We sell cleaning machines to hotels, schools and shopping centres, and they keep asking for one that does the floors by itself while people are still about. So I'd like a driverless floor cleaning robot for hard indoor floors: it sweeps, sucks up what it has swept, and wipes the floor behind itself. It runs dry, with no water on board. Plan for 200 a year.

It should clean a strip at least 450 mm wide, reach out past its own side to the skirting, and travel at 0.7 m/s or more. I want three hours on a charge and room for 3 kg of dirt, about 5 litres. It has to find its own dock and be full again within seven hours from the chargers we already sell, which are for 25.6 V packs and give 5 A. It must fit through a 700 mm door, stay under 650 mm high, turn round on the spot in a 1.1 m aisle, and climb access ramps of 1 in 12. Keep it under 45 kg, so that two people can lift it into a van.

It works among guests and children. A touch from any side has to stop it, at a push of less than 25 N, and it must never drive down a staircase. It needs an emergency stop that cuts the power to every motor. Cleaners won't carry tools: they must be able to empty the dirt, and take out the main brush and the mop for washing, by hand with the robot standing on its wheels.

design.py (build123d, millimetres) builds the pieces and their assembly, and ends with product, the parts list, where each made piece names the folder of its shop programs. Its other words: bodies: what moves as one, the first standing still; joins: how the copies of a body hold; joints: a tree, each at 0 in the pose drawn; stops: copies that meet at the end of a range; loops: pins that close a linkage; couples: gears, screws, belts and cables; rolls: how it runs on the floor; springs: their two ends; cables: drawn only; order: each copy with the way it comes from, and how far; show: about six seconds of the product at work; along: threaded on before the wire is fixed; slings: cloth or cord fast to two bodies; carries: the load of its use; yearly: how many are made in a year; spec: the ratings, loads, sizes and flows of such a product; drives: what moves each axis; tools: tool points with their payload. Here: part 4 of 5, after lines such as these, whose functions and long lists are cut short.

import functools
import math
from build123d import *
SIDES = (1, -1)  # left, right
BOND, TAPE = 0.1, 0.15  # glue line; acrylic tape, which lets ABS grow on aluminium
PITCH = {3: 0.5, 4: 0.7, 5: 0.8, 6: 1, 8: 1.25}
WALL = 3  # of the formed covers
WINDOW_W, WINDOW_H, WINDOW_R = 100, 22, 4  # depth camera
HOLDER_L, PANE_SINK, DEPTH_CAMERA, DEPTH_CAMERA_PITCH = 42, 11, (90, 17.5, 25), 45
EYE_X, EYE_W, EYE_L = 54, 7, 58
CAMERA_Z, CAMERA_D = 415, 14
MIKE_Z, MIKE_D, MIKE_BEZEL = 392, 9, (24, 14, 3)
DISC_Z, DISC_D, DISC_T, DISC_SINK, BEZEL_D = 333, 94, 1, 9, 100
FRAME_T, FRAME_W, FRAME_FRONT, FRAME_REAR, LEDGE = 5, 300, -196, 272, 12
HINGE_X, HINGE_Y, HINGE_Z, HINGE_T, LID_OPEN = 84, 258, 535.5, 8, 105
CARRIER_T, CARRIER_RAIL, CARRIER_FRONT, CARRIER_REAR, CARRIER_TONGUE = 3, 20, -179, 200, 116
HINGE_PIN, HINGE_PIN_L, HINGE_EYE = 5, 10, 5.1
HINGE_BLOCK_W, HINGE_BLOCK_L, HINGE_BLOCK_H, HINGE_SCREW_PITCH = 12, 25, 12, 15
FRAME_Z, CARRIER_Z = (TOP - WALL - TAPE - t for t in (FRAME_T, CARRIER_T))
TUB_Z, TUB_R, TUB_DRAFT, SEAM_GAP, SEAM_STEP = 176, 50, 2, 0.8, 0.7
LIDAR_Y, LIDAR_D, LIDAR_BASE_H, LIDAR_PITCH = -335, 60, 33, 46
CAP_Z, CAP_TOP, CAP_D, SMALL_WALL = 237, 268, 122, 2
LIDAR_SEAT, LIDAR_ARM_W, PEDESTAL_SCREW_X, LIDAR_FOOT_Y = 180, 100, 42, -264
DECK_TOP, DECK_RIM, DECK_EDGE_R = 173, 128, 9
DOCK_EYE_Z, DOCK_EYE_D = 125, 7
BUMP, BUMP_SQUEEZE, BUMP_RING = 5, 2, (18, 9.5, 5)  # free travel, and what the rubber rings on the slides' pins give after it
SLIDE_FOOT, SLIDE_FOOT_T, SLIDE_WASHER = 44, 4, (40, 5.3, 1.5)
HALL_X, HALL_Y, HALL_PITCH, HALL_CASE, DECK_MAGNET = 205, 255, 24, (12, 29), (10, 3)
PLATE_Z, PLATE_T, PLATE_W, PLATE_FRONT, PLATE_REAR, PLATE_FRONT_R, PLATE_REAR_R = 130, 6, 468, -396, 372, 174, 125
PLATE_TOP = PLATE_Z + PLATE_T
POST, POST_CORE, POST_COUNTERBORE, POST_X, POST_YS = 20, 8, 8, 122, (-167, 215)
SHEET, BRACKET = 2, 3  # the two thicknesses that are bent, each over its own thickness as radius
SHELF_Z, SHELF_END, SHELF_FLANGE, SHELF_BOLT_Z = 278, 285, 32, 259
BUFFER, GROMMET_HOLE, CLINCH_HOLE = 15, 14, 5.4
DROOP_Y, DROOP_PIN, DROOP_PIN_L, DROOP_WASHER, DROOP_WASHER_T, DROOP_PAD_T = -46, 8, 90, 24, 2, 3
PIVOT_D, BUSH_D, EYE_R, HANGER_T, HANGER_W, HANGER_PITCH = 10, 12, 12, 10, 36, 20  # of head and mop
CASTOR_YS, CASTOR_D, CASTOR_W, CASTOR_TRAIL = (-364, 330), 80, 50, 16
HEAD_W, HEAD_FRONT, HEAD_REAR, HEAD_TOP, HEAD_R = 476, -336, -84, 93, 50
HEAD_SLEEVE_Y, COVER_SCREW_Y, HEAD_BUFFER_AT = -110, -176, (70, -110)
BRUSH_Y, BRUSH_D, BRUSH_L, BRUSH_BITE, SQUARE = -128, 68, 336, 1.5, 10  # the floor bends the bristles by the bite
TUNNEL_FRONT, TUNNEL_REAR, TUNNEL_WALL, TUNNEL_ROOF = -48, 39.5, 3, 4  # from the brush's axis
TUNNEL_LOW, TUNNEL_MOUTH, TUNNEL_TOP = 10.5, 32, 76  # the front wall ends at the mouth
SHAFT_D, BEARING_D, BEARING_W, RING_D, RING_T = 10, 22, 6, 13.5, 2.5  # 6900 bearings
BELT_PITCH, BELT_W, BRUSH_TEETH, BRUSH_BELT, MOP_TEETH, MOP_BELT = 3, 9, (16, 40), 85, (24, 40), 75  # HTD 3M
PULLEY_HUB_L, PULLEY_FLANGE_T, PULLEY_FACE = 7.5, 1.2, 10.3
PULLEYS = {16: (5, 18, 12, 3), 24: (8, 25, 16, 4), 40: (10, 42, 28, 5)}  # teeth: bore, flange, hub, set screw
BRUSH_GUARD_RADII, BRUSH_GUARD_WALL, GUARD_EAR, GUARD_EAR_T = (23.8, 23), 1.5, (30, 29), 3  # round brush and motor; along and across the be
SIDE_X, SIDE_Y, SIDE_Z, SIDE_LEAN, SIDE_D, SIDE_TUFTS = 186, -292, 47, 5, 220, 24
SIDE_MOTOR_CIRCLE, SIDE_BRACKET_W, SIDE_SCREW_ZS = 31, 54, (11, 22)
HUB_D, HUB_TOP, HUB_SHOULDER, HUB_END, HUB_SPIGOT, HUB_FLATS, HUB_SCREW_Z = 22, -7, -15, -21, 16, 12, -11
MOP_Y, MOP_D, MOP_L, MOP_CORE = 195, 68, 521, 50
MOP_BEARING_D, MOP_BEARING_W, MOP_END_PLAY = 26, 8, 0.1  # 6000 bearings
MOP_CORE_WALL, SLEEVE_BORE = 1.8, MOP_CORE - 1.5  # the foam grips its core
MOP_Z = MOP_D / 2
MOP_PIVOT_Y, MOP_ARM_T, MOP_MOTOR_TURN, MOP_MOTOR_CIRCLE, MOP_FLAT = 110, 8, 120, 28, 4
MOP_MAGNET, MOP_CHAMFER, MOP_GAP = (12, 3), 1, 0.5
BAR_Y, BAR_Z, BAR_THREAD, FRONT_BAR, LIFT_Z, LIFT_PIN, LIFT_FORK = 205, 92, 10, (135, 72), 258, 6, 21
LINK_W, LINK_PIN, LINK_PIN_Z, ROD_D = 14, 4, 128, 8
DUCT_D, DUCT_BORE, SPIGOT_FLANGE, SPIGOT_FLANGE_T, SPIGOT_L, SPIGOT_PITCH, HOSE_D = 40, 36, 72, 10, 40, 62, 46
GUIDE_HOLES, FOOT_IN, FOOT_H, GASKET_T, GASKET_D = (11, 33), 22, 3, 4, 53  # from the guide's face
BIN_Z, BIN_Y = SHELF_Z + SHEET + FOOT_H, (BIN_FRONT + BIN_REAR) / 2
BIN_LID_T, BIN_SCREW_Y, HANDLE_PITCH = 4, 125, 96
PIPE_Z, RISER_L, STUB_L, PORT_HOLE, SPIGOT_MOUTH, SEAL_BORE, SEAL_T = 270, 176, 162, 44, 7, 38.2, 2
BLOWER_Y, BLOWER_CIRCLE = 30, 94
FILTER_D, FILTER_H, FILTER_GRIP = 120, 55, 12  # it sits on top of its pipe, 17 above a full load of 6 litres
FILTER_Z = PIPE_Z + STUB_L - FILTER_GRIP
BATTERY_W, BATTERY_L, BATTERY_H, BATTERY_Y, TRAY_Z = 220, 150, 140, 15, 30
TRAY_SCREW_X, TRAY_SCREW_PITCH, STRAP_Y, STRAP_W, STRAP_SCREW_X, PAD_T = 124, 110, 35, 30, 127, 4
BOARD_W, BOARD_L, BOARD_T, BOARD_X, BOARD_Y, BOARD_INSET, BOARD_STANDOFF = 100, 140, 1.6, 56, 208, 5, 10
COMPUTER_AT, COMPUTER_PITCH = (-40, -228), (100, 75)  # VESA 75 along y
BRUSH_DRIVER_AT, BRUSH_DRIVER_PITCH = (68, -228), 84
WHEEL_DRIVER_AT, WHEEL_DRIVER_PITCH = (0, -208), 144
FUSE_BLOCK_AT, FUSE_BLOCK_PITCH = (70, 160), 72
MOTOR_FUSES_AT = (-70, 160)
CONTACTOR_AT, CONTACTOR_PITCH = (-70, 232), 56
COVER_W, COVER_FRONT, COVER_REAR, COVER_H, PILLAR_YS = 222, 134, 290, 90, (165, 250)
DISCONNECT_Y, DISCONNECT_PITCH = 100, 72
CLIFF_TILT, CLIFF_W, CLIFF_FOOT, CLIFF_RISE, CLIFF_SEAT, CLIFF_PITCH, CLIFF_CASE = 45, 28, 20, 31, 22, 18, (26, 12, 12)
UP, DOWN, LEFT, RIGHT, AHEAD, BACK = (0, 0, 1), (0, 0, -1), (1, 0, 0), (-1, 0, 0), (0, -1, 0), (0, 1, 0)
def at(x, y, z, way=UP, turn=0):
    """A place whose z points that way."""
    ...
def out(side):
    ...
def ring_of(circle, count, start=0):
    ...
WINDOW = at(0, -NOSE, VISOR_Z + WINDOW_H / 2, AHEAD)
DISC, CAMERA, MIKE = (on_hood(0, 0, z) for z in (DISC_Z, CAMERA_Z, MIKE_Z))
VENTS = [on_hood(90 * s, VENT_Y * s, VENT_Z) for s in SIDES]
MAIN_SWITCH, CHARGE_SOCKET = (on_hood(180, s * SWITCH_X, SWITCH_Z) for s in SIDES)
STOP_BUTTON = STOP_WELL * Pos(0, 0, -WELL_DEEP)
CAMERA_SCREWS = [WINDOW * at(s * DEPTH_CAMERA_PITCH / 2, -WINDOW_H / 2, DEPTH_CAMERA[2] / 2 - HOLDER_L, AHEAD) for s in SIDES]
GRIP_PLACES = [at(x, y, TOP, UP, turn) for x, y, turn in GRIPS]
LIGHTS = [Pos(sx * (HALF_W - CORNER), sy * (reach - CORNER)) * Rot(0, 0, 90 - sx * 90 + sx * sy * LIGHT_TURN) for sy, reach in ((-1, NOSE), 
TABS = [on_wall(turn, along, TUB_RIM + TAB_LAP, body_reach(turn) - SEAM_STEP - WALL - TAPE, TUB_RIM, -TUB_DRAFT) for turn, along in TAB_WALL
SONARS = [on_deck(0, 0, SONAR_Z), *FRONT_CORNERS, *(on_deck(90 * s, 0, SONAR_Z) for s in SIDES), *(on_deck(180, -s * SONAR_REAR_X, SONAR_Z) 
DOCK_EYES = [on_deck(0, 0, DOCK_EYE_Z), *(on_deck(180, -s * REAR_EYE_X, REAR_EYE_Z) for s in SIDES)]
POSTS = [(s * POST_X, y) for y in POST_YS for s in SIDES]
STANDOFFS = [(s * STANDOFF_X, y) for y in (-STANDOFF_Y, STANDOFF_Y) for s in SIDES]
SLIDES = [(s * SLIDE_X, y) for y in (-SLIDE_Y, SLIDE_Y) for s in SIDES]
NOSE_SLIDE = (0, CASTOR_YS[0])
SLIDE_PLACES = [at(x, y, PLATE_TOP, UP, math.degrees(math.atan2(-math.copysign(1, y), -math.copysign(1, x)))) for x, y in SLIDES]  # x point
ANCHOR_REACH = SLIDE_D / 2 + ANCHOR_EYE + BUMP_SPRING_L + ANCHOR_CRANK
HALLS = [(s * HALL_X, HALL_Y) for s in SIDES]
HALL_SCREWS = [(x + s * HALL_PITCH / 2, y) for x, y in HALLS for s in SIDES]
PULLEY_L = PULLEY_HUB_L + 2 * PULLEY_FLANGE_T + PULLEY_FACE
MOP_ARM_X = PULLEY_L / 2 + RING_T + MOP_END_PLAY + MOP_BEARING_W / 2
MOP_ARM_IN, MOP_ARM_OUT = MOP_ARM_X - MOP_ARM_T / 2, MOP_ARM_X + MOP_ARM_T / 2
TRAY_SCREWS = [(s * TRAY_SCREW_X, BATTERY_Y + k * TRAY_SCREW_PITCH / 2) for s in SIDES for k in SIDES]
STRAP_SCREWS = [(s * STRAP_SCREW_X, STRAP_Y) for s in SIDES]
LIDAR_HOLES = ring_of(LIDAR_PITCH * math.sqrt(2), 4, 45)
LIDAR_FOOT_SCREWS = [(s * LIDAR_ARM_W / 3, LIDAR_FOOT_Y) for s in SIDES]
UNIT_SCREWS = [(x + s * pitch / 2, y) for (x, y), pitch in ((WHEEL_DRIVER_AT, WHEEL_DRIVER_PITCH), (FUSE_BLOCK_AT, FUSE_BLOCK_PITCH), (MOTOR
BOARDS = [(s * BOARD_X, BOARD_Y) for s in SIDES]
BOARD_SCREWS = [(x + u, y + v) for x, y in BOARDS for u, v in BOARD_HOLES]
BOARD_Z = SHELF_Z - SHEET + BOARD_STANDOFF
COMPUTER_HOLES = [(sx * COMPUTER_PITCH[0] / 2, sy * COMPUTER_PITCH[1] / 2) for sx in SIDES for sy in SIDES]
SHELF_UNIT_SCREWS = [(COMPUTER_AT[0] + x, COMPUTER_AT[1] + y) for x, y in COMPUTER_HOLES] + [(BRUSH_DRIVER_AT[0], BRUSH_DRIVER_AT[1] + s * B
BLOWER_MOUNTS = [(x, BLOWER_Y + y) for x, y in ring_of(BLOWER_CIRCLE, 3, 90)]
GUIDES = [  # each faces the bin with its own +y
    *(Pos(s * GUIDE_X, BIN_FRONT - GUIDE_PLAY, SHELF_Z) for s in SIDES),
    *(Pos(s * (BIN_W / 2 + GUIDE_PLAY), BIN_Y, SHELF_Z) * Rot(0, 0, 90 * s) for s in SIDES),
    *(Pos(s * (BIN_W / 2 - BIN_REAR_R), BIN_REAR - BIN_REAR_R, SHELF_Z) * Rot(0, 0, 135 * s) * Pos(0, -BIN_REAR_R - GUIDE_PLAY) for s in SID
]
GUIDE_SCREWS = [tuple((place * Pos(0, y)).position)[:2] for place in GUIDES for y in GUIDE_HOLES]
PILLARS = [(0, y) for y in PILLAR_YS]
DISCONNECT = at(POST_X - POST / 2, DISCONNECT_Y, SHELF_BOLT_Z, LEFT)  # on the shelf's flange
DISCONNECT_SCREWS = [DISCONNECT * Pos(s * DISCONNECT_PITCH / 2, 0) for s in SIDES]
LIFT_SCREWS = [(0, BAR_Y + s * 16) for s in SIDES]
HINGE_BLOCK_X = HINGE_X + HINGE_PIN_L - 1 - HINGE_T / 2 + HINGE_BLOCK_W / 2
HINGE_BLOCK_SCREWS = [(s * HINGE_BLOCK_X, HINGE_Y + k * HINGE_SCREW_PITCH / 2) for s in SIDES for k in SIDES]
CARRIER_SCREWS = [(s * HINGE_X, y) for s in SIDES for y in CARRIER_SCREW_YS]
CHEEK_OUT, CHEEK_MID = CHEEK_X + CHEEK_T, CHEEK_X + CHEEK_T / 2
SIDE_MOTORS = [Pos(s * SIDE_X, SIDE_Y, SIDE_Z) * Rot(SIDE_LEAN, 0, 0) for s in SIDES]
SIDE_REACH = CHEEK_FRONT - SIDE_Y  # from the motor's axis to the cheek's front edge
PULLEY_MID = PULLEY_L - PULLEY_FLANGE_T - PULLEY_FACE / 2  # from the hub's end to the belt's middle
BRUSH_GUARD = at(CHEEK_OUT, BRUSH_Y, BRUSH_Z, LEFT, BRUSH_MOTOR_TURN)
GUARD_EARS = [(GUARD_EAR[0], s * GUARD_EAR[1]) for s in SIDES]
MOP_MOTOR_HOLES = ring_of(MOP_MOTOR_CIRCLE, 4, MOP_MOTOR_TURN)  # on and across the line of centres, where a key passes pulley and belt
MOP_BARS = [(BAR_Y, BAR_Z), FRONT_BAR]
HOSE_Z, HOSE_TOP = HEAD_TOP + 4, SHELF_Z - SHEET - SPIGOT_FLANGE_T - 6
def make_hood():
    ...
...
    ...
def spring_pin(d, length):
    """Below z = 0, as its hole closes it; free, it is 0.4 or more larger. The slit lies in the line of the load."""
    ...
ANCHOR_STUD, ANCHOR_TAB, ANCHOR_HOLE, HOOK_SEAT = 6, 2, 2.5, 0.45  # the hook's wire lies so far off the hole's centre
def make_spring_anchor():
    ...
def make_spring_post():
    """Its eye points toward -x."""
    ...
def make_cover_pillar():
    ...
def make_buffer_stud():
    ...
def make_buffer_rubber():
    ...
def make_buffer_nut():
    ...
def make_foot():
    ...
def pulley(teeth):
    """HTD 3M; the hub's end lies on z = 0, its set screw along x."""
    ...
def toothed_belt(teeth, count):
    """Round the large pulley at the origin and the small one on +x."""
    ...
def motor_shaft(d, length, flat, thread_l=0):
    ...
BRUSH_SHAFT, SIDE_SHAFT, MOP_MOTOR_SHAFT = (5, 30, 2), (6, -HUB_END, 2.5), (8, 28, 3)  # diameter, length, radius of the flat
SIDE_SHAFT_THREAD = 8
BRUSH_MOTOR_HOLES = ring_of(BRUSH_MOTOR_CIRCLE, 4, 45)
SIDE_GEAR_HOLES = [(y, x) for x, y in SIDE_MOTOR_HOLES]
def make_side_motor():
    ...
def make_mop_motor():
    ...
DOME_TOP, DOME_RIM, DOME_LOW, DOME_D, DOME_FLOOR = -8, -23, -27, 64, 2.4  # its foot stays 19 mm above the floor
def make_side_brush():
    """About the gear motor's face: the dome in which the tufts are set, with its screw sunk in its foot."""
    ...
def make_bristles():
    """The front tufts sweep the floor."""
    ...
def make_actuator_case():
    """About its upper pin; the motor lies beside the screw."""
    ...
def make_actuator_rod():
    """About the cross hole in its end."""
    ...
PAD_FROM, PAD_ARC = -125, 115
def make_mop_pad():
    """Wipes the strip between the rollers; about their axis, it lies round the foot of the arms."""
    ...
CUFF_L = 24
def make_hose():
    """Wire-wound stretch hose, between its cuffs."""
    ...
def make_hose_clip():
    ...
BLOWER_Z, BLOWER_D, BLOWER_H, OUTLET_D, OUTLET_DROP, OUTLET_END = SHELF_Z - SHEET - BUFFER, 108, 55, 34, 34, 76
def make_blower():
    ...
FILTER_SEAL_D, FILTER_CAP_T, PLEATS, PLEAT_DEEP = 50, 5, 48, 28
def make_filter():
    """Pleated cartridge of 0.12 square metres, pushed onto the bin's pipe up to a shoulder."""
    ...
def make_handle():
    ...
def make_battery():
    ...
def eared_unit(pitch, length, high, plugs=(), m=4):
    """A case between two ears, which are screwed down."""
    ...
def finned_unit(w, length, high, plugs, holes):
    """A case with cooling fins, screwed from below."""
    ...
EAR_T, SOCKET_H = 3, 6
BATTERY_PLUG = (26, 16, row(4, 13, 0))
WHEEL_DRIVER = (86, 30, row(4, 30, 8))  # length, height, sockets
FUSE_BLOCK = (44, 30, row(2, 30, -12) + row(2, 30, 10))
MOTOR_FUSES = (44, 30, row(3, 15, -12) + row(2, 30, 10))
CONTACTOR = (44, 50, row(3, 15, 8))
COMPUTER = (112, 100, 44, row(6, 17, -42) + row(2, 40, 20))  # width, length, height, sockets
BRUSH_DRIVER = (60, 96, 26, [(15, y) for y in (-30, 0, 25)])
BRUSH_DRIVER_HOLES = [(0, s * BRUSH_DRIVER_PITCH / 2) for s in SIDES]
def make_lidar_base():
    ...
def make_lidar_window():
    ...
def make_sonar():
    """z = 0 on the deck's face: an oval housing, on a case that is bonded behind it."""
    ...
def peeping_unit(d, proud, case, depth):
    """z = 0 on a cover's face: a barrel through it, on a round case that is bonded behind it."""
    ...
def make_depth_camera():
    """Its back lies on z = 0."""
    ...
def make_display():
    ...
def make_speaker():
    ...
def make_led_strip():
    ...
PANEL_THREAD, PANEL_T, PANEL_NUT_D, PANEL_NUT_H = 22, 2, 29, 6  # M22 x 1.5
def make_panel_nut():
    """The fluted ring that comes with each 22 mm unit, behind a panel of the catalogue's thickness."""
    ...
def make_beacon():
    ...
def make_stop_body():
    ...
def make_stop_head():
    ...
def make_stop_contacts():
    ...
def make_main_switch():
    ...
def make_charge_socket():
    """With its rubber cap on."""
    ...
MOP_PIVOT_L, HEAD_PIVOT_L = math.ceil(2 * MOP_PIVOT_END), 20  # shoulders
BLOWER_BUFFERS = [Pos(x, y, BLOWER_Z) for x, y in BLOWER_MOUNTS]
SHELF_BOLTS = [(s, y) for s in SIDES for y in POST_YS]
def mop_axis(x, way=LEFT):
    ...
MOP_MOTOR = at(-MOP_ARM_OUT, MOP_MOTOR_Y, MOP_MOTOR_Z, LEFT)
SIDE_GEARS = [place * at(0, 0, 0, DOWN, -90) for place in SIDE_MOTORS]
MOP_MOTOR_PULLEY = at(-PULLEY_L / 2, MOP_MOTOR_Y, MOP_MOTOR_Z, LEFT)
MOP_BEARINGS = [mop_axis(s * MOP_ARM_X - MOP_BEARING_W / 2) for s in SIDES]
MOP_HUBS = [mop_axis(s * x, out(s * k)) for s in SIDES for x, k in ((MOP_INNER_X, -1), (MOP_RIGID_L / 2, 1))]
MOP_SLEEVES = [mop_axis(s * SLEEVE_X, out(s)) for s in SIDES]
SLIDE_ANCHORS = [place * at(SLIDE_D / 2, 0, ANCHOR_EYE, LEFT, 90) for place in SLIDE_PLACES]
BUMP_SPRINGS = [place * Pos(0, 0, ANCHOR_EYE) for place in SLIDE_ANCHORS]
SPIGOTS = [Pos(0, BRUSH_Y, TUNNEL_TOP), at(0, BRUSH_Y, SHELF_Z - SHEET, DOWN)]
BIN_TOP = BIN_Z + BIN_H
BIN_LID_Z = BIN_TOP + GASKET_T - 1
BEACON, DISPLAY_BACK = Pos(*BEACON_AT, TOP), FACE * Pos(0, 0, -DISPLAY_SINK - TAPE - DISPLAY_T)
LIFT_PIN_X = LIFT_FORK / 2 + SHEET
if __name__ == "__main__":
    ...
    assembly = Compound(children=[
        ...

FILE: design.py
        BRUSH_GUARD * make_brush_guard(),  # Brush guard
        *[BRUSH_GUARD * Pos(x, y, GUARD_EAR_T) * cap_screw(3, 10) for x, y in GUARD_EARS],  # Guard screw
        Pos(0, 0, 0) * make_head_cover(),  # Head cover
        *[Pos(s * CHEEK_MID, COVER_SCREW_Y, HEAD_TOP) * button_screw(4, 10) for s in SIDES],  # Head cover screw
        # Side brushes
        *[place * make_side_bracket() for place in SIDE_MOTORS],  # Side bracket
        *[place * at(s * (CHEEK_MID - SIDE_X), SIDE_REACH - BRACKET, z, AHEAD) * cap_screw(4, 10) for s, place in zip(SIDES, SIDE_MOTORS) for z in SIDE_SCREW_ZS],  # Side bracket screw
        *[place * make_side_motor() for place in SIDE_GEARS],  # Side motor
        *[place * motor_shaft(*SIDE_SHAFT, SIDE_SHAFT_THREAD) for place in SIDE_GEARS],  # Side motor shaft
        *[place * Pos(x, y, BRACKET) * cap_screw(3, 8) for place in SIDE_GEARS for x, y in SIDE_GEAR_HOLES],  # Side motor screw
        *[place * make_motor_cap() for place in SIDE_MOTORS],  # Motor cap
        *[place * make_brush_hub() for place in SIDE_MOTORS],  # Brush hub
        *[place * at(0, SIDE_SHAFT[2] + 8, HUB_SCREW_Z, BACK) * set_screw(4, 8) for place in SIDE_MOTORS],  # Hub set screw
        *[place * make_side_brush() for place in SIDE_MOTORS],  # Side brush
        *[place * make_bristles() for place in SIDE_MOTORS],  # Side brush bristles
        *[place * Pos(0, 0, DOME_FLOOR - HUB_END) * ring(7, 3.2, 0.5) for place in SIDE_GEARS],  # Side brush washer
        *[place * Pos(0, 0, DOME_FLOOR + 0.5 - HUB_END) * cap_screw(3, 10) for place in SIDE_GEARS],  # Side brush screw
        # Mop
        Pos(MOP_ARM_X, 0, 0) * make_mop_arm(),  # Mop arm
        Pos(-MOP_ARM_X, 0, 0) * make_mop_motor_arm(),  # Mop motor arm
        *[at(0, y, z, LEFT) * make_mop_bar() for y, z in MOP_BARS],  # Mop bar
        *[at(s * MOP_ARM_OUT, y, z, out(s)) * cap_screw(5, 16) for s in SIDES for y, z in MOP_BARS],  # Mop bar screw
        mop_axis(0) * make_mop_shaft(),  # Mop shaft
        *[place * ring(15.1, SHAFT_D, MOP_BEARING_W) for place in MOP_BEARINGS],  # Mop bearing inner ring
        *[place * ring(MOP_BEARING_D, 15.7, MOP_BEARING_W) for place in MOP_BEARINGS],  # Mop bearing outer ring
        *[place * make_mop_hub() for place in MOP_HUBS],  # Mop hub
        *[place * make_mop_core() for place in MOP_SLEEVES],  # Mop core
        *[place * ring(MOP_D, SLEEVE_BORE, MOP_SLEEVE_L) for place in MOP_SLEEVES],  # Mop sleeve
        *[place * Pos(0, 0, MOP_SLEEVE_L) * make_mop_cap() for place in MOP_SLEEVES],  # Mop cap
        *[mop_axis(s * MOP_SHAFT_END, out(s)) * disc(*MOP_MAGNET) for s in SIDES],  # Mop magnet
        at(0, MOP_Y, MOP_Z, LEFT, PAD_FROM) * make_mop_pad(),  # Mop pad
        MOP_MOTOR * make_mop_motor(),  # Mop motor
        MOP_MOTOR * motor_shaft(*MOP_MOTOR_SHAFT),  # Mop motor shaft
        *[MOP_MOTOR * Pos(x, y, MOP_ARM_T) * ring(7, 3.2, 0.5) for x, y in MOP_MOTOR_HOLES],  # Mop motor washer
        *[MOP_MOTOR * Pos(x, y, MOP_ARM_T + 0.5) * cap_screw(3, 14) for x, y in MOP_MOTOR_HOLES],  # Mop motor screw
        MOP_MOTOR_PULLEY * pulley(24),  # Mop motor pulley
        MOP_MOTOR_PULLEY * at(MOP_MOTOR_SHAFT[2] + 5, 0, PULLEY_HUB_L / 2, LEFT) * set_screw(4, 5),  # Mop pulley screw
        at(PULLEY_MID - PULLEY_L / 2, MOP_Y, MOP_Z, LEFT, MOP_MOTOR_TURN) * toothed_belt(MOP_TEETH, MOP_BELT),  # Mop belt
        Pos(0, 0, 0) * make_belt_guard(),  # Belt guard
        Pos(0, BAR_Y, BAR_Z) * make_lift_link(),  # Lift link
        at(LINK_W / 2, BAR_Y, LINK_PIN_Z, LEFT) * spring_pin(LINK_PIN, LINK_W),  # Link pin
        Pos(0, BAR_Y, LIFT_Z) * make_actuator_case(),  # Lift actuator
        Pos(0, BAR_Y, LINK_PIN_Z) * make_actuator_rod(),  # Lift actuator rod
        Pos(0, BAR_Y, SHELF_Z - SHEET) * make_lift_bracket(),  # Lift bracket
        *[at(x, y, SHELF_Z - 2 * SHEET, DOWN) * make_clinch_nut() for x, y in LIFT_SCREWS],  # Clinch nut
        *[Pos(x, y, SHELF_Z) * button_screw(4, 8) for x, y in LIFT_SCREWS],  # Lift bracket screw
        at(-LIFT_PIN_X, BAR_Y, LIFT_Z, LEFT) * shoulder_screw(LIFT_PIN, 2 * LIFT_PIN_X),  # Lift pin
        at(-LIFT_PIN_X, BAR_Y, LIFT_Z, RIGHT) * nut(5),  # Lift pin nut
        # Dirt path
        *[place * make_spigot() for place in SPIGOTS],  # Spigot
        *[at(s * SPIGOT_PITCH / 2, BRUSH_Y, TUNNEL_TOP - TUNNEL_ROOF, DOWN) * button_screw(4, 12) for s in SIDES],  # Lower spigot screw
        *[Pos(s * SPIGOT_PITCH / 2, BRUSH_Y, SHELF_Z) * button_screw(4, 10) for s in SIDES],  # Upper spigot screw
        Pos(0, BRUSH_Y, HOSE_Z + CUFF_L) * make_hose(),  # Hose
        *[Pos(0, BRUSH_Y, z) * ring(HOSE_D, DUCT_D - 0.5, CUFF_L) for z in (HOSE_Z, HOSE_TOP - CUFF_L)],  # Hose cuff
        *[Pos(0, BRUSH_Y, z) * make_hose_clip() for z in (HOSE_Z + 9, HOSE_TOP - 15)],  # Hose clip
        Pos(0, BLOWER_Y, BLOWER_Z) * make_blower(),  # Blower
        at(OUTLET_END - 18, BLOWER_Y, BLOWER_Z - OUTLET_DROP, LEFT) * ring(OUTLET_D + 16, OUTLET_D, 45),  # Muffler
        *[place * make_buffer_stud() for place in BLOWER_BUFFERS],  # Blower mount stud
        *[place * make_buffer_rubber() for place in BLOWER_BUFFERS],  # Blower mount rubber
        *[place * make_buffer_nut() for place in BLOWER_BUFFERS],  # Blower mount nut
        *[Pos(x, y, SHELF_Z) * button_screw(4, 5) for x, y in BLOWER_MOUNTS],  # Blower screw
        Pos(0, BLOWER_Y, SHELF_Z - SHEET - GASKET_T) * make_port_gasket(),  # Port gasket
        *[Pos(0, y, SHELF_Z) * make_pipe_seal() for y in (BRUSH_Y, BLOWER_Y)],  # Pipe seal
        Pos(0, 0, BIN_Z) * make_bin(),  # Bin
        Pos(0, BRUSH_Y, PIPE_Z) * make_riser_pipe(),  # Riser pipe
        Pos(0, BLOWER_Y, PIPE_Z) * make_filter_pipe(),  # Filter pipe
        Pos(0, BLOWER_Y, FILTER_Z) * make_filter(),  # Filter
        Pos(0, BLOWER_Y, FILTER_Z) * ring(FILTER_SEAL_D, DUCT_D - 1.8, FILTER_GRIP),  # Filter seal
        *[place * make_bin_guide() for place in GUIDES],  # Bin guide
        *[at(x, y, SHELF_Z - SHEET, DOWN) * button_screw(3, 5) for x, y in GUIDE_SCREWS],  # Guide screw
        *[place * at(0, FOOT_IN, SHEET, DOWN) * make_foot() for place in GUIDES],  # Bin foot

        *[Pos(x, y, BIN_TOP) * make_rivet_nut() for x, y in BIN_SCREWS],  # Rivet nut
        Pos(0, BIN_Y, BIN_LID_Z) * make_bin_gasket(),  # Bin gasket
        Pos(0, BIN_Y, BIN_LID_Z) * make_bin_lid(),  # Bin lid
        Pos(0, BIN_Y, BIN_LID_Z + BIN_LID_T) * make_handle(),  # Bin handle
        Pos(0, BIN_Y, BIN_LID_Z) * make_bin_baffle(),  # Bin baffle
        *[at(0, BIN_Y + s * HANDLE_PITCH / 2, BIN_LID_Z - SHEET, DOWN) * button_screw(4, 12) for s in SIDES],  # Handle screw
        *[Pos(x, y, BIN_LID_Z + BIN_LID_T) * thumb_screw(20) for x, y in BIN_SCREWS],  # Thumb screw
        # Electrics
        Pos(0, BATTERY_Y, TRAY_Z) * make_battery_tray(),  # Battery tray
        *[at(x, y, PLATE_Z - SHEET, DOWN) * cap_screw(4, 8) for x, y in TRAY_SCREWS],  # Tray screw
        Pos(0, BATTERY_Y, TRAY_Z + SHEET) * make_battery(),  # Battery
        Pos(0, STRAP_Y, TRAY_Z + SHEET + BATTERY_H + 0.7 * PAD_T) * make_battery_pad(),  # Battery pad
        Pos(0, STRAP_Y, PLATE_TOP) * make_battery_strap(),  # Battery strap
        *[Pos(x, y, PLATE_TOP + SHEET) * ring(9, 4.3, 0.8) for x, y in STRAP_SCREWS],  # Strap washer
        *[Pos(x, y, PLATE_TOP + SHEET + 0.8) * cap_screw(4, 8) for x, y in STRAP_SCREWS],  # Strap screw
        Pos(*WHEEL_DRIVER_AT, PLATE_TOP) * eared_unit(WHEEL_DRIVER_PITCH, *WHEEL_DRIVER),  # Wheel driver
        Pos(*FUSE_BLOCK_AT, PLATE_TOP) * eared_unit(FUSE_BLOCK_PITCH, *FUSE_BLOCK),  # Fuse block
        Pos(*MOTOR_FUSES_AT, PLATE_TOP) * eared_unit(FUSE_BLOCK_PITCH, *MOTOR_FUSES),  # Motor fuse block
        Pos(*CONTACTOR_AT, PLATE_TOP) * eared_unit(CONTACTOR_PITCH, *CONTACTOR),  # Contactor
        *[Pos(x, y, PLATE_TOP + EAR_T) * cap_screw(4, 8) for x, y in UNIT_SCREWS],  # Unit screw
        Pos(0, 0, SHELF_Z) * make_shelf(),  # Shelf
        *[at(s * (POST_X + POST_CORE / 2), y, SHELF_BOLT_Z, out(s)) * cap_screw(4, 25) for s, y in SHELF_BOLTS],  # Shelf bolt
        *[at(s * (POST_X - POST / 2 - SHEET), y, SHELF_BOLT_Z, out(-s)) * nut(4) for s, y in SHELF_BOLTS],  # Shelf nut
        Pos(*COMPUTER_AT, SHELF_Z) * finned_unit(*COMPUTER, COMPUTER_HOLES),  # Computer
        Pos(*BRUSH_DRIVER_AT, SHELF_Z) * finned_unit(*BRUSH_DRIVER, BRUSH_DRIVER_HOLES),  # Brush driver
        *[at(x, y, SHELF_Z - SHEET, DOWN) * button_screw(4, 8) for x, y in SHELF_UNIT_SCREWS],  # Shelf unit screw
        *[Pos(x, y, SHELF_Z - SHEET) * ring(4.2, 3, BOARD_STANDOFF) for x, y in BOARD_SCREWS],  # Board standoff
        Pos(*BOARDS[0], BOARD_Z) * make_power_board(),  # Power board
        Pos(*BOARDS[1], BOARD_Z) * make_control_board(),  # Control board
        *[Pos(x, y, BOARD_Z + BOARD_T) * cap_screw(3, 6) for x, y in BOARD_SCREWS],  # Board screw
        *[Pos(x, y, SHELF_Z) * make_cover_pillar() for x, y in PILLARS],  # Cover pillar
        Pos(0, 0, SHELF_Z) * make_board_cover(),  # Board cover
        *[at(x, y, z, way) * button_screw(4, 8) for z, way in ((SHELF_Z - SHEET, DOWN), (SHELF_Z + COVER_H + SHEET, UP)) for x, y in PILLARS],  # Pillar screw
        DISCONNECT * eared_unit(DISCONNECT_PITCH, *BATTERY_PLUG),  # Battery plug
        *[place * Pos(0, 0, EAR_T) * cap_screw(4, 12) for place in DISCONNECT_SCREWS],  # Battery plug screw
        *[place * at(0, 0, -SHEET, DOWN) * nut(4) for place in DISCONNECT_SCREWS],  # Battery plug nut
        # Bumper
        Pos(0, 0, 0) * make_deck(),  # Deck
        *[place * make_sonar() for place in SONARS],  # Ultrasonic sensor
        *[place * peeping_unit(DOCK_EYE_D, 0.5, 9, 3) for place in DOCK_EYES],  # Docking sensor
        *[place * make_bumper_slide() for place in (*SLIDE_PLACES, Pos(*NOSE_SLIDE, PLATE_TOP))],  # Bumper slide
        *[Pos(x, y, DECK_TOP) * button_screw(5, 16) for x, y in (*SLIDES, NOSE_SLIDE)],  # Deck screw
        *[Pos(x, y, PLATE_Z + (PLATE_T - BUMP_RING[2]) / 2) * ring(*BUMP_RING) for x, y in SLIDES],  # Bumper ring
        *[at(x, y, PLATE_Z - 0.3, DOWN) * ring(*SLIDE_WASHER) for x, y in SLIDES],  # Slide washer
        *[at(x, y, PLATE_Z - 0.3 - SLIDE_WASHER[2], DOWN) * button_screw(5, 12) for x, y in SLIDES],  # Slide screw
        *[place * make_spring_anchor() for place in SLIDE_ANCHORS],  # Spring anchor
        *[place * Pos(ANCHOR_REACH, 0) * make_spring_post() for place in SLIDE_PLACES],  # Spring post
        *[place * make_bumper_spring() for place in BUMP_SPRINGS],  # Bumper spring
        *[Pos(x, y, PLATE_TOP) * eared_unit(HALL_PITCH, *HALL_CASE, m=3) for x, y in HALLS],  # Bumper switch
        *[Pos(x, y, PLATE_TOP + EAR_T) * cap_screw(3, 8) for x, y in HALL_SCREWS],  # Switch screw
        *[at(x, y, DECK_TOP - WALL, DOWN) * disc(*DECK_MAGNET) for x, y in HALLS],  # Deck magnet
        # Lidar
        Pos(0, 0, PLATE_TOP) * make_lidar_bracket(),  # Lidar bracket
        *[Pos(x, y, PLATE_TOP + BRACKET) * cap_screw(4, 8) for x, y in LIDAR_FOOT_SCREWS],  # Lidar bracket screw
        Pos(0, LIDAR_Y, LIDAR_SEAT) * make_lidar_base(),  # Lidar base
        Pos(0, LIDAR_Y, LIDAR_SEAT) * make_lidar_window(),  # Lidar window
        Pos(0, LIDAR_Y, 0) * make_lidar_pedestal(),  # Lidar pedestal
        Pos(0, LIDAR_Y, 0) * make_lidar_cap(),  # Lidar cap
        *[at(s * PEDESTAL_SCREW_X, LIDAR_Y, LIDAR_SEAT, DOWN) * make_insert() for s in SIDES],  # Pedestal insert
        *[at(x, LIDAR_Y + y, LIDAR_SEAT - BRACKET, DOWN) * button_screw(3, 8) for x, y in LIDAR_HOLES + [(s * PEDESTAL_SCREW_X, 0) for s in SIDES]],  # Lidar screw
        # Tub
        Pos(0, 0, 0) * make_tub(),  # Tub
        *[Pos(x, y, TUB_Z + WALL) * ring(12, 4.3, 1) for x, y in STANDOFFS],  # Tub washer
        *[Pos(x, y, TUB_Z + WALL + 1) * cap_screw(4, 10) for x, y in STANDOFFS],  # Tub screw
        *[place * make_seam_tab() for place in TABS],  # Seam tab
        *[place * make_light_lens() for place in LIGHTS],  # Light lens
        *[place * make_led_strip() for place in LIGHTS],  # LED strip
        # Hood
        Pos(0, 0, 0) * make_hood(),  # Hood
        Pos(0, 0, 0) * make_visor(),  # Visor
        *[Pos(s * EYE_X, 0, 0) * make_eye_bar() for s in SIDES],  # Eye bar
        Pos(0, 0, 0) * make_display_frame(),  # Display frame
        DISPLAY_BACK * make_display(),  # Display
        Pos(0, 0, 0) * make_camera_holder(),  # Camera holder
        WINDOW * Pos(0, 0, -PANE_SINK - 2) * make_camera_pane(),  # Camera pane
        WINDOW * Pos(0, SMALL_WALL + (DEPTH_CAMERA[1] - WINDOW_H) / 2, -HOLDER_L) * make_depth_camera(),  # Depth camera
        *[place * button_screw(3, 6) for place in CAMERA_SCREWS],  # Depth camera screw
        CAMERA * peeping_unit(CAMERA_D, 0.5, 22, 12),  # Camera
        MIKE * peeping_unit(MIKE_D, 2, 11, 6),  # Microphone
        MIKE * Pos(0, 0, BOND) * make_microphone_bezel(),  # Microphone bezel
        DISC * make_speaker_bezel(),  # Speaker bezel
        DISC * Pos(0, 0, -DISC_SINK - DISC_T) * make_speaker_disc(),  # Speaker disc
        DISC * Pos(0, 0, -DISC_SINK - DISC_T - 2 * BOND - 3) * make_speaker(),  # Speaker
        *[place * Pos(0, 0, -WALL - BOND - PAD_T) * make_vent_pad() for place in VENTS],  # Vent pad
        Pos(0, 0, 0) * make_stop_button_well(),  # Stop button well
        STOP_BUTTON * make_stop_body(),  # Stop button
        STOP_BUTTON * make_stop_head(),  # Stop button head
        STOP_BUTTON * make_stop_contacts(),  # Stop button contacts
        MAIN_SWITCH * make_main_switch(),  # Main switch
        STOP_BUTTON * Pos(0, 0, PANEL_T - WALL) * make_panel_nut(),  # Stop button nut
        MAIN_SWITCH * Pos(0, 0, PANEL_T - WALL) * make_panel_nut(),  # Main switch nut
        CHARGE_SOCKET * make_charge_socket(),  # Charge socket
        CHARGE_SOCKET * Pos(0, 0, PANEL_T - WALL) * make_panel_nut(),  # Charge socket nut
        Pos(0, 0, FRAME_Z) * make_top_frame(),  # Top frame
        *[Pos(x, y, FRAME_Z + FRAME_T) * flat_screw(5, 16) for x, y in POSTS],  # Hood screw
        # Lid
        Pos(0, 0, 0) * make_lid(),  # Lid
        *[place * make_grip() for place in GRIP_PLACES],  # Grip
        BEACON * make_beacon(),  # Beacon
        BEACON * Pos(0, 0, PANEL_T - WALL) * make_panel_nut(),  # Beacon nut
        *[Pos(s * HINGE_X, HINGE_Y, HINGE_Z) * make_lid_hinge() for s in SIDES],  # Lid hinge
        Pos(0, 0, CARRIER_Z) * make_lid_carrier(),  # Lid carrier
        *[Pos(x, y, CARRIER_Z + CARRIER_T) * flat_screw(3, 10) for x, y in CARRIER_SCREWS],  # Carrier screw
        *[Pos(s * HINGE_BLOCK_X, HINGE_Y, FRAME_Z) * make_hinge_block() for s in SIDES],  # Hinge block
        *[Pos(x, y, FRAME_Z + FRAME_T) * flat_screw(3, 12) for x, y in HINGE_BLOCK_SCREWS],  # Hinge block screw
        *[at(s * (HINGE_BLOCK_X - HINGE_BLOCK_W / 2), HINGE_Y, HINGE_Z, out(-s)) * shoulder_screw(HINGE_PIN, HINGE_PIN_L) for s in SIDES],  # Hinge pin
    ])

# ================================================================ Product

WHITE, GREY, PALE, DARK, BLACK = "#f1f0f2 plastic", "#77777a plastic", "#c9c9cb plastic", "#3a3a3d plastic", "black plastic"
ALUMINIUM, SHEET_ALUMINIUM, STAINLESS, ACETAL = "aluminium 6061-T6", "aluminium 5052-H32", "stainless steel 303", "acetal (POM)"
ANODISED, ZINC = "black anodised", "zinc steel"

MADE = {  # material, finish
    "Hood": ("ABS", WHITE), "Tub": ("ABS", WHITE), "Deck": ("ABS", WHITE), "Lid": ("ABS", WHITE), "Head cover": ("ABS", GREY),
    "Visor": ("PC", "#414144 plastic"),
    "Eye bar": ("resin", PALE), "Display frame": ("PA12", BLACK),
    "Camera holder": ("PA12", GREY), "Camera pane": ("acrylic", "#202023 plastic"),
    "Speaker bezel": ("PA12", DARK), "Speaker disc": ("stainless steel 304", "#dcdcde paint"), "Vent pad": ("foam", "#bdbdbf plastic"),
    "Stop button well": ("PA12", "yellow plastic"), "Grip": ("PA12", GREY), "Lid hinge": (ALUMINIUM, "aluminium"), "Hinge block": (ALUMINIUM, "aluminium"), "Top frame": (SHEET_ALUMINIUM, "aluminium"),
    "Seam tab": (SHEET_ALUMINIUM, "aluminium"), "Light lens": ("PC", "#19e6f2 plastic"), "Lidar pedestal": ("PA12", WHITE), "Lidar cap": ("ABS", WHITE),
    "Base plate": (ALUMINIUM, ANODISED), "Post": ("aluminium 6063-T6", "aluminium"), "Shelf": (SHEET_ALUMINIUM, "aluminium"),
    "Lidar bracket": (SHEET_ALUMINIUM, "aluminium"), "Lift bracket": ("aluminium 6063-T6", "aluminium"),
    "Battery tray": ("steel DC01", "black paint"), "Battery strap": (SHEET_ALUMINIUM, "aluminium"), "Battery pad": ("foam", "black rubber"),
    "Contact block": ("phenolic laminate", BLACK), "Charge contact": ("brass C260", "nickel"),
    "Bumper slide": (ACETAL, BLACK), "Cliff bracket": (SHEET_ALUMINIUM, "aluminium"), "Bumper spring": ("spring steel", "blackened steel"),
    "Hanger": (ALUMINIUM, ANODISED), "Swing arm": (ALUMINIUM, ANODISED), "Axle cap": (ALUMINIUM, ANODISED), "Swing hanger": (ALUMINIUM, ANODISED), "Swing shaft": (STAINLESS, "stainless steel"),
    "Wheel spring": ("spring steel", "blackened steel"), "Spring seat": (ALUMINIUM, "aluminium"), "Stop sleeve": (ACETAL, BLACK), "Castor riser": (ACETAL, BLACK),
    "Tunnel": ("aluminium 6063-T6", ANODISED), "Drive cheek": (ALUMINIUM, ANODISED), "Idle cheek": (ALUMINIUM, ANODISED),
    "Idler block": ("PA12", GREY), "Brush guard": ("PA12", BLACK), "Bearing cup": (ALUMINIUM, "aluminium"), "Drive stub": (STAINLESS, "stainless steel"),
    "Spacer ring": (ALUMINIUM, "aluminium"), "Front lip": ("rubber EPDM", "black rubber"), "Lip": ("rubber EPDM", "black rubber"), "Lip strip": ("stainless steel 304", "stainless steel"),
    "Side bracket": (SHEET_ALUMINIUM, ANODISED), "Brush hub": (ALUMINIUM, "aluminium"), "Motor cap": ("ABS", WHITE),
    "Mop arm": (ALUMINIUM, ANODISED), "Mop motor arm": (ALUMINIUM, ANODISED), "Mop bar": (STAINLESS, "stainless steel"), "Mop shaft": ("alloy steel 42CrMo4", "nickel"),
    "Mop hub": ("ABS", "#8d8d90 plastic"), "Mop core": ("ABS", GREY), "Belt guard": ("PA12", BLACK), "Lift link": ("PA12", BLACK),
    "Spigot": (ACETAL, BLACK), "Bin": ("HDPE", GREY), "Riser pipe": ("HDPE", BLACK), "Filter pipe": ("HDPE", BLACK), "Bin guide": ("stainless steel 304", "stainless steel"),
    "Bin lid": ("acrylic", "clear"), "Bin gasket": ("foam", "black rubber"), "Port gasket": ("foam", "black rubber"), "Pipe seal": ("rubber EPDM", "black rubber"),
    "Control board": ("FR4", "green"), "Power board": ("FR4", "green"), "Board cover": (SHEET_ALUMINIUM, "aluminium"),
    "Lid carrier": (SHEET_ALUMINIUM, "aluminium"), "Bin baffle": (SHEET_ALUMINIUM, "aluminium"), "Mop cap": ("foam", "#8d8d90 plastic"), "Microphone bezel": ("PA12", WHITE),
}

STANDARD = {
    "ISO4762 M3x6": ["Board screw"],
    "ISO4762 M3x8": ["Cliff bracket screw", "Side motor screw", "Switch screw"],
    "ISO4762 M3x10": ["Brush motor screw", "Guard screw", "Side brush screw"],
    "ISO4762 M3x14": ["Mop motor screw"],
    "ISO4762 M4x8": ["Tray screw", "Strap screw", "Unit screw", "Lidar bracket screw"],
    "ISO4762 M4x10": ["Side bracket screw", "Tub screw"],
    "ISO4762 M4x12": ["Battery plug screw"],
    "ISO4762 M4x16": ["Cheek screw"],
    "ISO4762 M4x25": ["Contact block screw", "Shelf bolt"],
    "ISO4762 M4x65": ["Sleeve screw"],
    "ISO4762 M5x16": ["Post screw", "Hanger screw", "Mop bar screw", "Spring seat screw"],
    "ISO4762 M6x20": ["Swing hanger screw"],
    "ISO4762 M6x40": ["Castor bolt"],
    "ISO4762 M8x40": ["Axle bolt"],
    "ISO7380 M3x5": ["Guide screw"],
    "ISO7380 M3x6": ["Lip screw", "Depth camera screw", "Cliff sensor screw"],
    "ISO7380 M3x8": ["Lidar screw"],
    "ISO7380 M4x5": ["Blower screw"],
    "ISO7380 M4x8": ["Lift bracket screw", "Shelf unit screw", "Pillar screw"],
    "ISO7380 M4x10": ["Head cover screw", "Upper spigot screw"],
    "ISO7380 M4x12": ["Handle screw", "Lower spigot screw"],
    "ISO7380 M5x12": ["Slide screw"],
    "ISO7380 M5x16": ["Deck screw"],
    "ISO10642 M3x10": ["Cup screw", "Carrier screw"],
    "ISO10642 M3x12": ["Hinge block screw"],
    "ISO10642 M3x30": ["Contact bolt"],
    "ISO10642 M4x12": ["Terminal screw"],
    "ISO10642 M5x16": ["Hood screw"],
    "ISO4026 M3x4": ["Brush pulley screw"],
    "ISO4026 M4x5": ["Mop pulley screw"],
    "ISO4026 M4x8": ["Hub set screw"],
    "ISO4026 M5x8": ["Large pulley screw"],
    "ISO10511 M3": ["Contact nut"],
    "ISO10511 M4": ["Shelf nut", "Battery plug nut"],
    "ISO7040 M5": ["Lift pin nut"],
    "ISO7040 M8": ["Pivot nut"],
    "ISO4032 M4": ["Terminal nut"],
    "ISO4032 M6": ["Castor nut"],
    "ISO4035 M6": ["Droop nut"],
    "ISO7089 M3": ["Brush motor washer", "Mop motor washer", "Side brush washer"],
    "ISO7089 M4": ["Strap washer"],
    "ISO7089 M8": ["Pivot washer"],
    "ISO2338 4x12": ["Hanger dowel"],
    "MAGNET 10x3": ["Deck magnet"],
    "MAGNET 12x3": ["Mop magnet"],
    "BEARING 6900": ["Bearing inner ring", "Bearing outer ring"],
    "BEARING 6000": ["Mop bearing inner ring", "Mop bearing outer ring"],
    "CLINCH M4": ["Clinch nut"],
    "STANDOFF M3x10": ["Board standoff"],
    "INSERT M3x4": ["Pedestal insert"],
    "FOOT 10x3": ["Bin foot"],
}


def bought(name, material, finish, grams, *threads, **more):
    return {"bought": name, "material": material, "finish": finish, "grams": grams, **({"threads": list(threads)} if threads else {}), **more}


def thread(d, start, end, male=False):
    return {"male": male, "d": d, "pitch": PITCH.get(d, 1.5), "from": list(start), "to": list(end)}


def stud(d, z0, z1):
    return thread(d, (0, 0, z0), (0, 0, z1), male=True)


def holes(d, places, z0, z1):
    return [thread(d, (x, y, z0), (x, y, z1)) for x, y in places]


def bought_shoulder_screw(d, length, grams):
    m, thread_l = SHOULDER_SCREWS[d][:2]
    return bought(f"shoulder screw {d} x {length:g}, M{m}, 12.9", "alloy steel 12.9", "blackened steel", grams, stud(m, 0, -thread_l))


def bought_pulley(teeth, grams):
    bore, _, hub, m = PULLEYS[teeth]
    return bought(f"timing pulley HTD 3M, {teeth} teeth, 9 mm belt, bore {bore}", "aluminium 6061", "aluminium", grams, thread(m, (bore / 2, 0, PULLEY_HUB_L / 2), (hub / 2, 0, PULLEY_HUB_L / 2)))


def bought_belt(teeth):
    return bought(f"timing belt round-tooth 3 mm, 9 wide, endless, {teeth * BELT_PITCH} long, {teeth} teeth", "rubber", "black rubber", 5, flexible=True)


CENTRE = [(0, 0)]
HUB_MOTOR = "brushless hub motor 160 x 40, 24 V 150 W, 4 N m, with 4096-count encoder, spring-applied brake with release lever, and non-marking rubber tyre, friction 0.7 or more"
CASTOR = "swivel castor 80 x 50, plate 60 x 60, 60 kg, ball race"
BRUSH_MOTOR_NAME = "brushless motor 42 mm, 24 V 80 W, 3000 rpm, 0.25 N m, Hall sensors"
SIDE_MOTOR_NAME = "gear motor 37 mm, centre shaft tapped M3, 24 V 15 W, 140 rpm, 0.6 N m"
MOP_MOTOR_NAME = "planetary gear motor 36 x 97, 24 V 25 W, 300 rpm, 0.6 N m"
ACTUATOR = "electric linear actuator 24 V, 150 N, 8 mm/s, stroke 35, self-locking, with end switches"
BUMP_STOP, MOUNT = "rubber bump stop 15 x 15, stud M4 x 10", "rubber buffer mount 15 x 15 M4, stud 10 mm and tapped hole"
LIDAR, STOP = "2D lidar 25 m, 12 V 4 W, Ethernet", "emergency stop button 22 mm, 40 mm head, twist release, 2 NC"
BEACON_NAME, MAIN_SWITCH_NAME = "LED beacon 58 mm, 24 V 2 W, blue, stud M22", "latching power switch 22 mm, 32 V 5 A"
FILTER = "pleated air filter cartridge 120 x 55, push-on seal 40, class M"
HOSE = "wire-wound stretch hose, bore 40, with cuffs"
SIDE_BRUSH = "side brush 220, 24 tufts of nylon bristles 0.3"

BOUGHT = {
    "Hub motor stator": bought(HUB_MOTOR, "steel", "steel", 1400),
    "Hub motor rotor": bought(HUB_MOTOR, "aluminium", "#2c2c2f paint", 1000),
    "Tyre": bought(HUB_MOTOR, "rubber", "#303033 rubber", 360),
    "Castor plate": bought(CASTOR, "steel", "#2c2c2f paint", 150),
    "Castor fork": bought(CASTOR, "steel", "#2c2c2f paint", 190),
    "Castor wheel": bought(CASTOR, "polyurethane", "#3a3a3d rubber", 200),
    "Brush motor": bought(BRUSH_MOTOR_NAME, "steel", "#26262a paint", 520, *holes(3, BRUSH_MOTOR_HOLES, 0, -7)),
    "Brush motor shaft": bought(BRUSH_MOTOR_NAME, "steel", "steel", 7),
    "Side motor": bought(SIDE_MOTOR_NAME, "steel", "steel", 210, *holes(3, SIDE_GEAR_HOLES, 0, -7)),
    "Side motor shaft": bought(SIDE_MOTOR_NAME, "steel", "steel", 8, *holes(3, CENTRE, SIDE_SHAFT[1], SIDE_SHAFT[1] - SIDE_SHAFT_THREAD)),
    "Mop motor": bought(MOP_MOTOR_NAME, "steel", "steel", 397, *holes(3, MOP_MOTOR_HOLES, 0, -7)),
    "Mop motor shaft": bought(MOP_MOTOR_NAME, "steel", "steel", 11),
    "Lift actuator": bought(ACTUATOR, "aluminium", "#26262a paint", 110),
    "Lift actuator rod": bought(ACTUATOR, "aluminium", "aluminium", 25),
    "Large pulley": bought_pulley(40, 46),
    "Brush motor pulley": bought_pulley(16, 6),
    "Mop motor pulley": bought_pulley(24, 14),
    "Brush belt": bought_belt(BRUSH_BELT),
    "Mop belt": bought_belt(MOP_BELT),
    "Main brush": bought("roller brush 68 x 336, nylon bristles in a vee, square drive 10", "pa6", GREY, 330),
    "Side brush": bought(SIDE_BRUSH, "pa6", GREY, 45),
    "Side brush bristles": bought(SIDE_BRUSH, "nylon bristles", "#8a8684 plastic", 45, flexible=True),
    "Mop sleeve": bought("microfibre mop sleeve on foam, 68 x 48.5 x 234", "foam", "#dededc plastic", 54),
    "Mop pad": bought("microfibre mop pad on foam, 45 x 60 x 9, on self-adhesive hook tape", "foam", "#dededc plastic", 3),
    "Hose": bought(HOSE, "TPU", BLACK, 35, flexible=True),
    "Hose cuff": bought(HOSE, "TPU", BLACK, 12),
    "Hose clip": bought("worm-drive hose clip 40-60, 9 wide", "stainless steel 304", "stainless steel", 14),
    "Blower": bought("brushless suction blower 24 V 120 W, with built-in driver and tacho output", "pa6", BLACK, 620, *holes(4, ring_of(BLOWER_CIRCLE, 3, 90), 0, -12)),
    "Muffler": bought("acoustic foam sleeve 50 x 34 x 45", "foam", DARK, 3),
    "Filter": bought(FILTER, "polyester", "#e8e4d4 plastic", 110),
    "Filter seal": bought(FILTER, "rubber", "black rubber", 10),
    "Bin handle": bought("bow handle, centres 96, M4", "aluminium", "aluminium", 30, *holes(4, [(0, s * HANDLE_PITCH / 2) for s in SIDES], 0, 10)),
    "Battery": bought("lithium iron phosphate battery 25.6 V 28.5 Ah, with BMS protection and thermistor", "ABS", "#1f3f78 plastic", 5500),
    "Fuse block": bought("fuse block 32 V, main fuse 40 A and self-resetting blade breaker 10 A, with negative bus", "pa6", BLACK, 110),
    "Motor fuse block": bought("fuse block 32 V, self-resetting blade breakers 30, 10, 7.5 and 7.5 A, with negative bus", "pa6", BLACK, 100),
    "Battery plug": bought("two-pole battery connector 50 A, mated pair, with flange", "PC", "red plastic", 70),
    "Contactor": bought("two-pole DC contactor 24 V 50 A, coil 24 V 3 W", "pa6", BLACK, 160),
    "Wheel driver": bought("dual brushless servo driver 24 V, 2 x 15 A, CAN, with brake outputs", "aluminium", "#26262a paint", 420),
    "Brush driver": bought("brushless motor driver 24 V 8 A, Hall inputs, stall cut-out, with enable input and tacho and alarm outputs", "aluminium", "#26262a paint", 150, *holes(4, BRUSH_DRIVER_HOLES, 0, 8)),
    "Computer": bought("fanless navigation computer 12 V 15 W, with radio, inertial unit and audio amplifier", "aluminium", "#26262a paint", 520, *holes(4, COMPUTER_HOLES, 0, 8)),
    "Lidar base": bought(LIDAR, "aluminium", "#26262a paint", 130, *holes(3, LIDAR_HOLES, 0, 7)),
    "Lidar window": bought(LIDAR, "PC", "#151517 plastic", 50),
    "Ultrasonic sensor": bought("twin ultrasonic sensor 40 kHz, 5 V, sealed, RS-485", "ABS", "#58585b plastic", 14),
    "Docking sensor": bought("infrared docking receiver 5 V", "PC", DARK, 1),
    "Cliff sensor": bought("infrared time-of-flight cliff sensor 5 V, 1 m, switching output, 100 Hz", "ABS", BLACK, 5, *holes(3, [(s * CLIFF_PITCH / 2, 0) for s in SIDES], 0, 6)),
    "Depth camera": bought("stereo depth camera, USB, 5 V 2 W", "aluminium", DARK, 70, *[thread(3, (x, -DEPTH_CAMERA[1] / 2, DEPTH_CAMERA[2] / 2), (x, 6 - DEPTH_CAMERA[1] / 2, DEPTH_CAMERA[2] / 2)) for x in (DEPTH_CAMERA_PITCH / 2, -DEPTH_CAMERA_PITCH / 2)]),
    "Camera": bought("camera module, USB, 5 V", "ABS", "#202023 plastic", 8),
    "Microphone": bought("electret microphone in a 9 mm boot", "ABS", PALE, 1),
    "Speaker": bought("loudspeaker 78 x 28, 4 ohm, 5 W", "steel", "#202023 paint", 110),
    "Display": bought("LCD panel 5 inch, 5 V 1.5 W", "glass", BLACK, 45),
    "LED strip": bought("LED strip 24 V 1.5 W, cyan, self-adhesive", "PET", "#19e6f2 plastic", 4),
    "Beacon": bought(BEACON_NAME, "PC", "#12b2f5 plastic", 45, stud(PANEL_THREAD, -0.5, -13)),
    "Stop button": bought(STOP, "pa6", "yellow plastic", 14, stud(PANEL_THREAD, -0.5, -13)),
    "Stop button head": bought(STOP, "pa6", "red plastic", 14),
    "Stop button contacts": bought(STOP, "pa6", "grey plastic", 28),
    "Main switch": bought(MAIN_SWITCH_NAME, "stainless steel 304", "stainless steel", 32, stud(PANEL_THREAD, 0, -16)),
    "Charge socket": bought("charging socket 22 mm, 32 V 8 A, with cap", "pa6", BLACK, 18, stud(PANEL_THREAD, 0, -16)),
    **{f"{unit} nut": bought("panel nut M22 x 1.5", "pa6", "grey plastic", 3, *holes(PANEL_THREAD, CENTRE, -PANEL_T - PANEL_NUT_H, -PANEL_T)) for unit in ("Beacon", "Stop button", "Main switch", "Charge socket")},
    "Bumper switch": bought("three-axis Hall position sensor 3.3 V, 266 mT range, I2C, in a flanged case", "pbt", BLACK, 8),
    "Bumper ring": bought("rubber washer 18 x 9.5 x 5, EPDM", "rubber", "black rubber", 1.1),
    "Charge lug": bought("bare ring terminal 2.5 mm2, M4", "copper, tinned", "tin", 1.2),
    "Terminal spring washer": bought("spring lock washer M4, DIN 127 B, 4.1 x 7.6 x 0.9", ZINC, ZINC, 0.2),
    "Spring anchor": bought("spring anchor M4, 14 to the eye", STAINLESS, "stainless steel", 4, stud(4, 0, -ANCHOR_STUD)),
    "Spring post": bought("spring anchor M4, L type, 14 to the eye", STAINLESS, "stainless steel", 4, stud(4, 0, -ANCHOR_STUD)),
    "Bush": bought("flanged plain bush 10 x 12 x 7, flange 18, plastic", "filled pa6 with solid lubricant", DARK, 0.6),
    "Swing bush": bought("flanged plain bush 16 x 18 x 12, flange 24, plastic", "filled pa6 with solid lubricant", DARK, 1.2),
    "Mop pivot screw": bought_shoulder_screw(PIVOT_D, MOP_PIVOT_L, 52),
    "Head pivot screw": bought_shoulder_screw(PIVOT_D, HEAD_PIVOT_L, 27),

    "Droop pin": bought_shoulder_screw(DROOP_PIN, DROOP_PIN_L, 43),
    "Droop washer": bought("large or penny washer ISO7093 M8, 24 x 2, zinc steel", "mild steel", ZINC, 6.2),
    "Droop pad": bought("rubber washer 24 x 7.5 x 3, EPDM", "rubber", "black rubber", 1.5),
    "Lift pin": bought_shoulder_screw(LIFT_PIN, 2 * LIFT_PIN_X, 10),
    "Hinge pin": bought_shoulder_screw(HINGE_PIN, HINGE_PIN_L, 4),
    "Swing pin": bought("slotted spring pin ISO 8752 6 x 40, heavy duty, 26.04 kN", "spring steel", "oiled spring steel", 5.3),
    "Link pin": bought("slotted spring pin ISO 8752 4 x 14, heavy duty, 11.24 kN", "spring steel", "oiled spring steel", 0.8),
    "Bump stop stud": bought(BUMP_STOP, ZINC, ZINC, 2.9, stud(4, 0, -10)),
    "Bump stop rubber": bought(BUMP_STOP, "rubber, 55 shore a", "black rubber", 2.7),
    "Blower mount stud": bought(MOUNT, ZINC, ZINC, 2.9, stud(4, 0, -10)),
    "Blower mount rubber": bought(MOUNT, "rubber, 55 shore a", "black rubber", 2.4),
    "Blower mount nut": bought(MOUNT, ZINC, ZINC, 2.3, *holes(4, CENTRE, BUFFER, BUFFER - 4)),
    "Tub standoff": bought("hexagon pillar M4 x 40 with stud, brass", "brass", "brass", 14, stud(4, 0, -8), *holes(4, CENTRE, TUB_Z - PLATE_TOP, TUB_Z - PLATE_TOP - 10)),
    "Grommet": bought("rubber grommet, hole 14, bore 10, for 6 mm plate", "rubber", "black rubber", 1),
    "Rivet nut": bought("rivet nut M4 with spacer head 3, steel", ZINC, ZINC, 1.4, *holes(4, CENTRE, -5.5, -10)),
    "Thumb screw": bought("knurled thumb screw M4 x 20, with collar, head 16 x 9.5", STAINLESS, "stainless steel", 9, stud(4, 0, -20)),
    "Idler screw": bought("knurled thumb screw M4 x 10, with collar, head 16 x 9.5", STAINLESS, "stainless steel", 8, stud(4, 0, -10)),
    "Cover pillar": bought("hexagon pillar M4 x 90, aluminium", "aluminium", "aluminium", 10, *holes(4, CENTRE, 0, 10), *holes(4, CENTRE, COVER_H, COVER_H - 10)),
    "Slide washer": bought("penny washer M5, 40 x 1.5, zinc steel", "mild steel", ZINC, 14.5),
    "Tub washer": bought("large or penny washer ISO7093 M4, 12 x 1, zinc steel", "mild steel", ZINC, 0.8),
}

PIECES = {
    **{name: {"folder": name.lower().replace(" ", "_"), "material": material, "finish": finish} for name, (material, finish) in MADE.items()},
    **{name: {"bought": size} for size, names in STANDARD.items() for name in names},
    **BOUGHT,
}
for name in ("Deck screw", "Head cover screw"):  # they show
    PIECES[name]["finish"] = "stainless steel"


def n(name, first, last=None):
    """The copies first to last of a piece; with one number, the first so many."""
    return [f"{name}-{k}" for k in (range(first, last + 1) if last else range(1, first + 1))]


def of(k, *names):
    """Copy k of each piece."""
    return [f"{name}-{k}" for name in names]


def share(k, name, each):
    """The copies of a piece that belong to side k, which has so many."""
    return n(name, each * (k - 1) + 1, each * k)


def point(place, *offset):
    return list((place * Pos(*offset or (0, 0, 0))).position)


def normal(place, way=1):
    return list(Plane(place).z_dir * way)


HANDS = ((1, 1, "left"), (2, -1, "right"))  # copy, side, name
ENDS = ((1, CASTOR_YS[0], "front"), (2, CASTOR_YS[1], "rear"))

BODIES = {
    "frame": ["Base plate-1"],
    "swing arms": ["Swing shaft-1", *n("Swing pin", 2), *n("Swing arm", 2), *n("Axle cap", 2), *n("Hub motor stator", 2), *n("Axle bolt", 4)],
    **{f"{hand} wheel": of(k, "Hub motor rotor", "Tyre") for k, _, hand in HANDS},
    **{f"{end} castor": of(k, "Castor fork") for k, _, end in ENDS},
    **{f"{end} castor wheel": of(k, "Castor wheel") for k, _, end in ENDS},
    "head": [
        *of(1, "Tunnel", "Drive cheek", "Idle cheek", "Bearing cup", "Idler block", "Idler screw", "Brush motor", "Brush belt", "Brush guard", "Head cover", "Front lip", "Lip", "Spigot", "Hose cuff", "Hose clip"),
        *n("Cheek screw", 6), *n("Lip strip", 2), *n("Lip screw", 8), *n("Cup screw", 3), *n("Bearing outer ring", 3), *n("Guard screw", 2),
        *n("Brush motor washer", 4), *n("Brush motor screw", 4), *n("Head cover screw", 2), *n("Lower spigot screw", 2), *n("Bush", 3, 4), *n("Stop sleeve", 2), *n("Sleeve screw", 2),
        *n("Side bracket", 2), *n("Side bracket screw", 4), *n("Side motor", 2), *n("Side motor screw", 8), *n("Motor cap", 2),
    ],
    "main brush": of(1, "Main brush", "Drive stub", "Spacer ring", "Large pulley", "Large pulley screw") + n("Bearing inner ring", 3),
    "brush motor shaft": of(1, "Brush motor shaft", "Brush motor pulley", "Brush pulley screw"),
    **{f"{hand} side brush": of(k, "Side motor shaft", "Brush hub", "Hub set screw", "Side brush", "Side brush bristles", "Side brush washer", "Side brush screw") for k, _, hand in HANDS},
    "mop frame": [*of(1, "Mop arm", "Mop motor arm", "Mop motor", "Mop belt", "Belt guard", "Mop pad"), *n("Mop bar", 2), *n("Mop bar screw", 4), *n("Bush", 2), *n("Mop bearing outer ring", 2), *n("Mop motor washer", 4), *n("Mop motor screw", 4)],
    "mop roller": ["Mop shaft-1", *of(2, "Large pulley", "Large pulley screw"), *n("Spacer ring", 2, 3), *n("Mop bearing inner ring", 2), *n("Mop hub", 4), *n("Mop core", 2), *n("Mop sleeve", 2), *n("Mop cap", 2), *n("Mop magnet", 2)],
    "mop motor shaft": of(1, "Mop motor shaft", "Mop motor pulley", "Mop pulley screw"),
    "actuator": ["Lift actuator-1"],
    "actuator rod": of(1, "Lift actuator rod", "Link pin"),
    "lift link": ["Lift link-1"],
    "bumper": ["Deck-1", *n("Docking sensor", 3), *n("Ultrasonic sensor", len(SONARS)), *n("Deck magnet", 2), *n("Bumper slide", 5), *n("Deck screw", 5), *n("Bumper ring", 4), *n("Slide washer", 4), *n("Slide screw", 4), *n("Spring anchor", 4)],
    "lid": ["Lid-1", "Beacon-1", "Beacon nut-1", *n("Grip", 2), *n("Lid hinge", 2), "Lid carrier-1", *n("Carrier screw", len(CARRIER_SCREWS))],
    "bin": [*of(1, "Bin", "Riser pipe", "Filter pipe", "Filter", "Filter seal", "Bin gasket", "Bin lid", "Bin baffle", "Bin handle"), *n("Rivet nut", 2), *n("Handle screw", 2), *n("Thumb screw", 2)],
    "stop button head": ["Stop button head-1"],
}


def joined(how, host, *copies):
    return [[copy, host, how] for copy in copies]


# Screws without a lock nut or lock washer go in with medium thread locker, which is listed as no join
JOINS = [
    *joined("glue", "Hood-1", *of(1, "Visor", "Top frame", "Display frame", "Camera holder", "Camera", "Microphone", "Microphone bezel", "Speaker bezel", "Stop button well"), *n("Vent pad", 2)),
    *joined("glue", "Visor-1", *n("Eye bar", 2)),
    *joined("glue", "Display frame-1", "Display-1"),
    *joined("glue", "Camera holder-1", "Camera pane-1"),
    *joined("glue", "Speaker bezel-1", "Speaker disc-1", "Speaker-1"),
    *joined("glue", "Lid-1", *n("Grip", 2), "Lid carrier-1"),
    *joined("glue", "Tub-1", *n("Seam tab", len(TABS)), *n("Light lens", 4)),
    *[of(k, "LED strip", "Light lens") + ["glue"] for k in range(1, 5)],
    *joined("glue", "Deck-1", *n("Docking sensor", 3), *n("Deck magnet", 2), *n("Ultrasonic sensor", len(SONARS))),
    *joined("glue", "Lidar pedestal-1", "Lidar cap-1"),
    *joined("press", "Lidar pedestal-1", *n("Pedestal insert", 2)),  # they are melted in
    *joined("glue", "Battery strap-1", "Battery pad-1"),
    *joined("press", "Shelf-1", *n("Board standoff", 8)),
    *joined("glue", "Shelf-1", "Port gasket-1", *n("Pipe seal", 2)),
    *[of(k, "Bin foot", "Bin guide") + ["glue"] for k in range(1, len(GUIDES) + 1)],
    *joined("press", "Lift bracket-1", *n("Clinch nut", 2)),
    *joined("glue", "Blower-1", "Muffler-1"),
    *joined("weld", "Bin-1", "Riser pipe-1", "Filter pipe-1"),
    *joined("crimp", "Bin-1", *n("Rivet nut", 2)),
    *joined("press", "Filter pipe-1", "Filter seal-1"),
    *joined("glue", "Bin lid-1", "Bin gasket-1"),
    *joined("glue", "Hose-1", *n("Hose cuff", 2)),  # bonded by the hose's maker
    *[of(k, "Hose cuff", "Spigot") + ["press"] for k in (1, 2)],
    *[of(k, "Hose clip", "Hose cuff") + ["clamp"] for k in (1, 2)],
    *[of(k, "Droop pad", "Droop pin") + ["press"] for k, _, _ in HANDS],
    *[of(k, "Bumper ring", "Bumper slide") + ["press"] for k in range(1, len(SLIDES) + 1)],
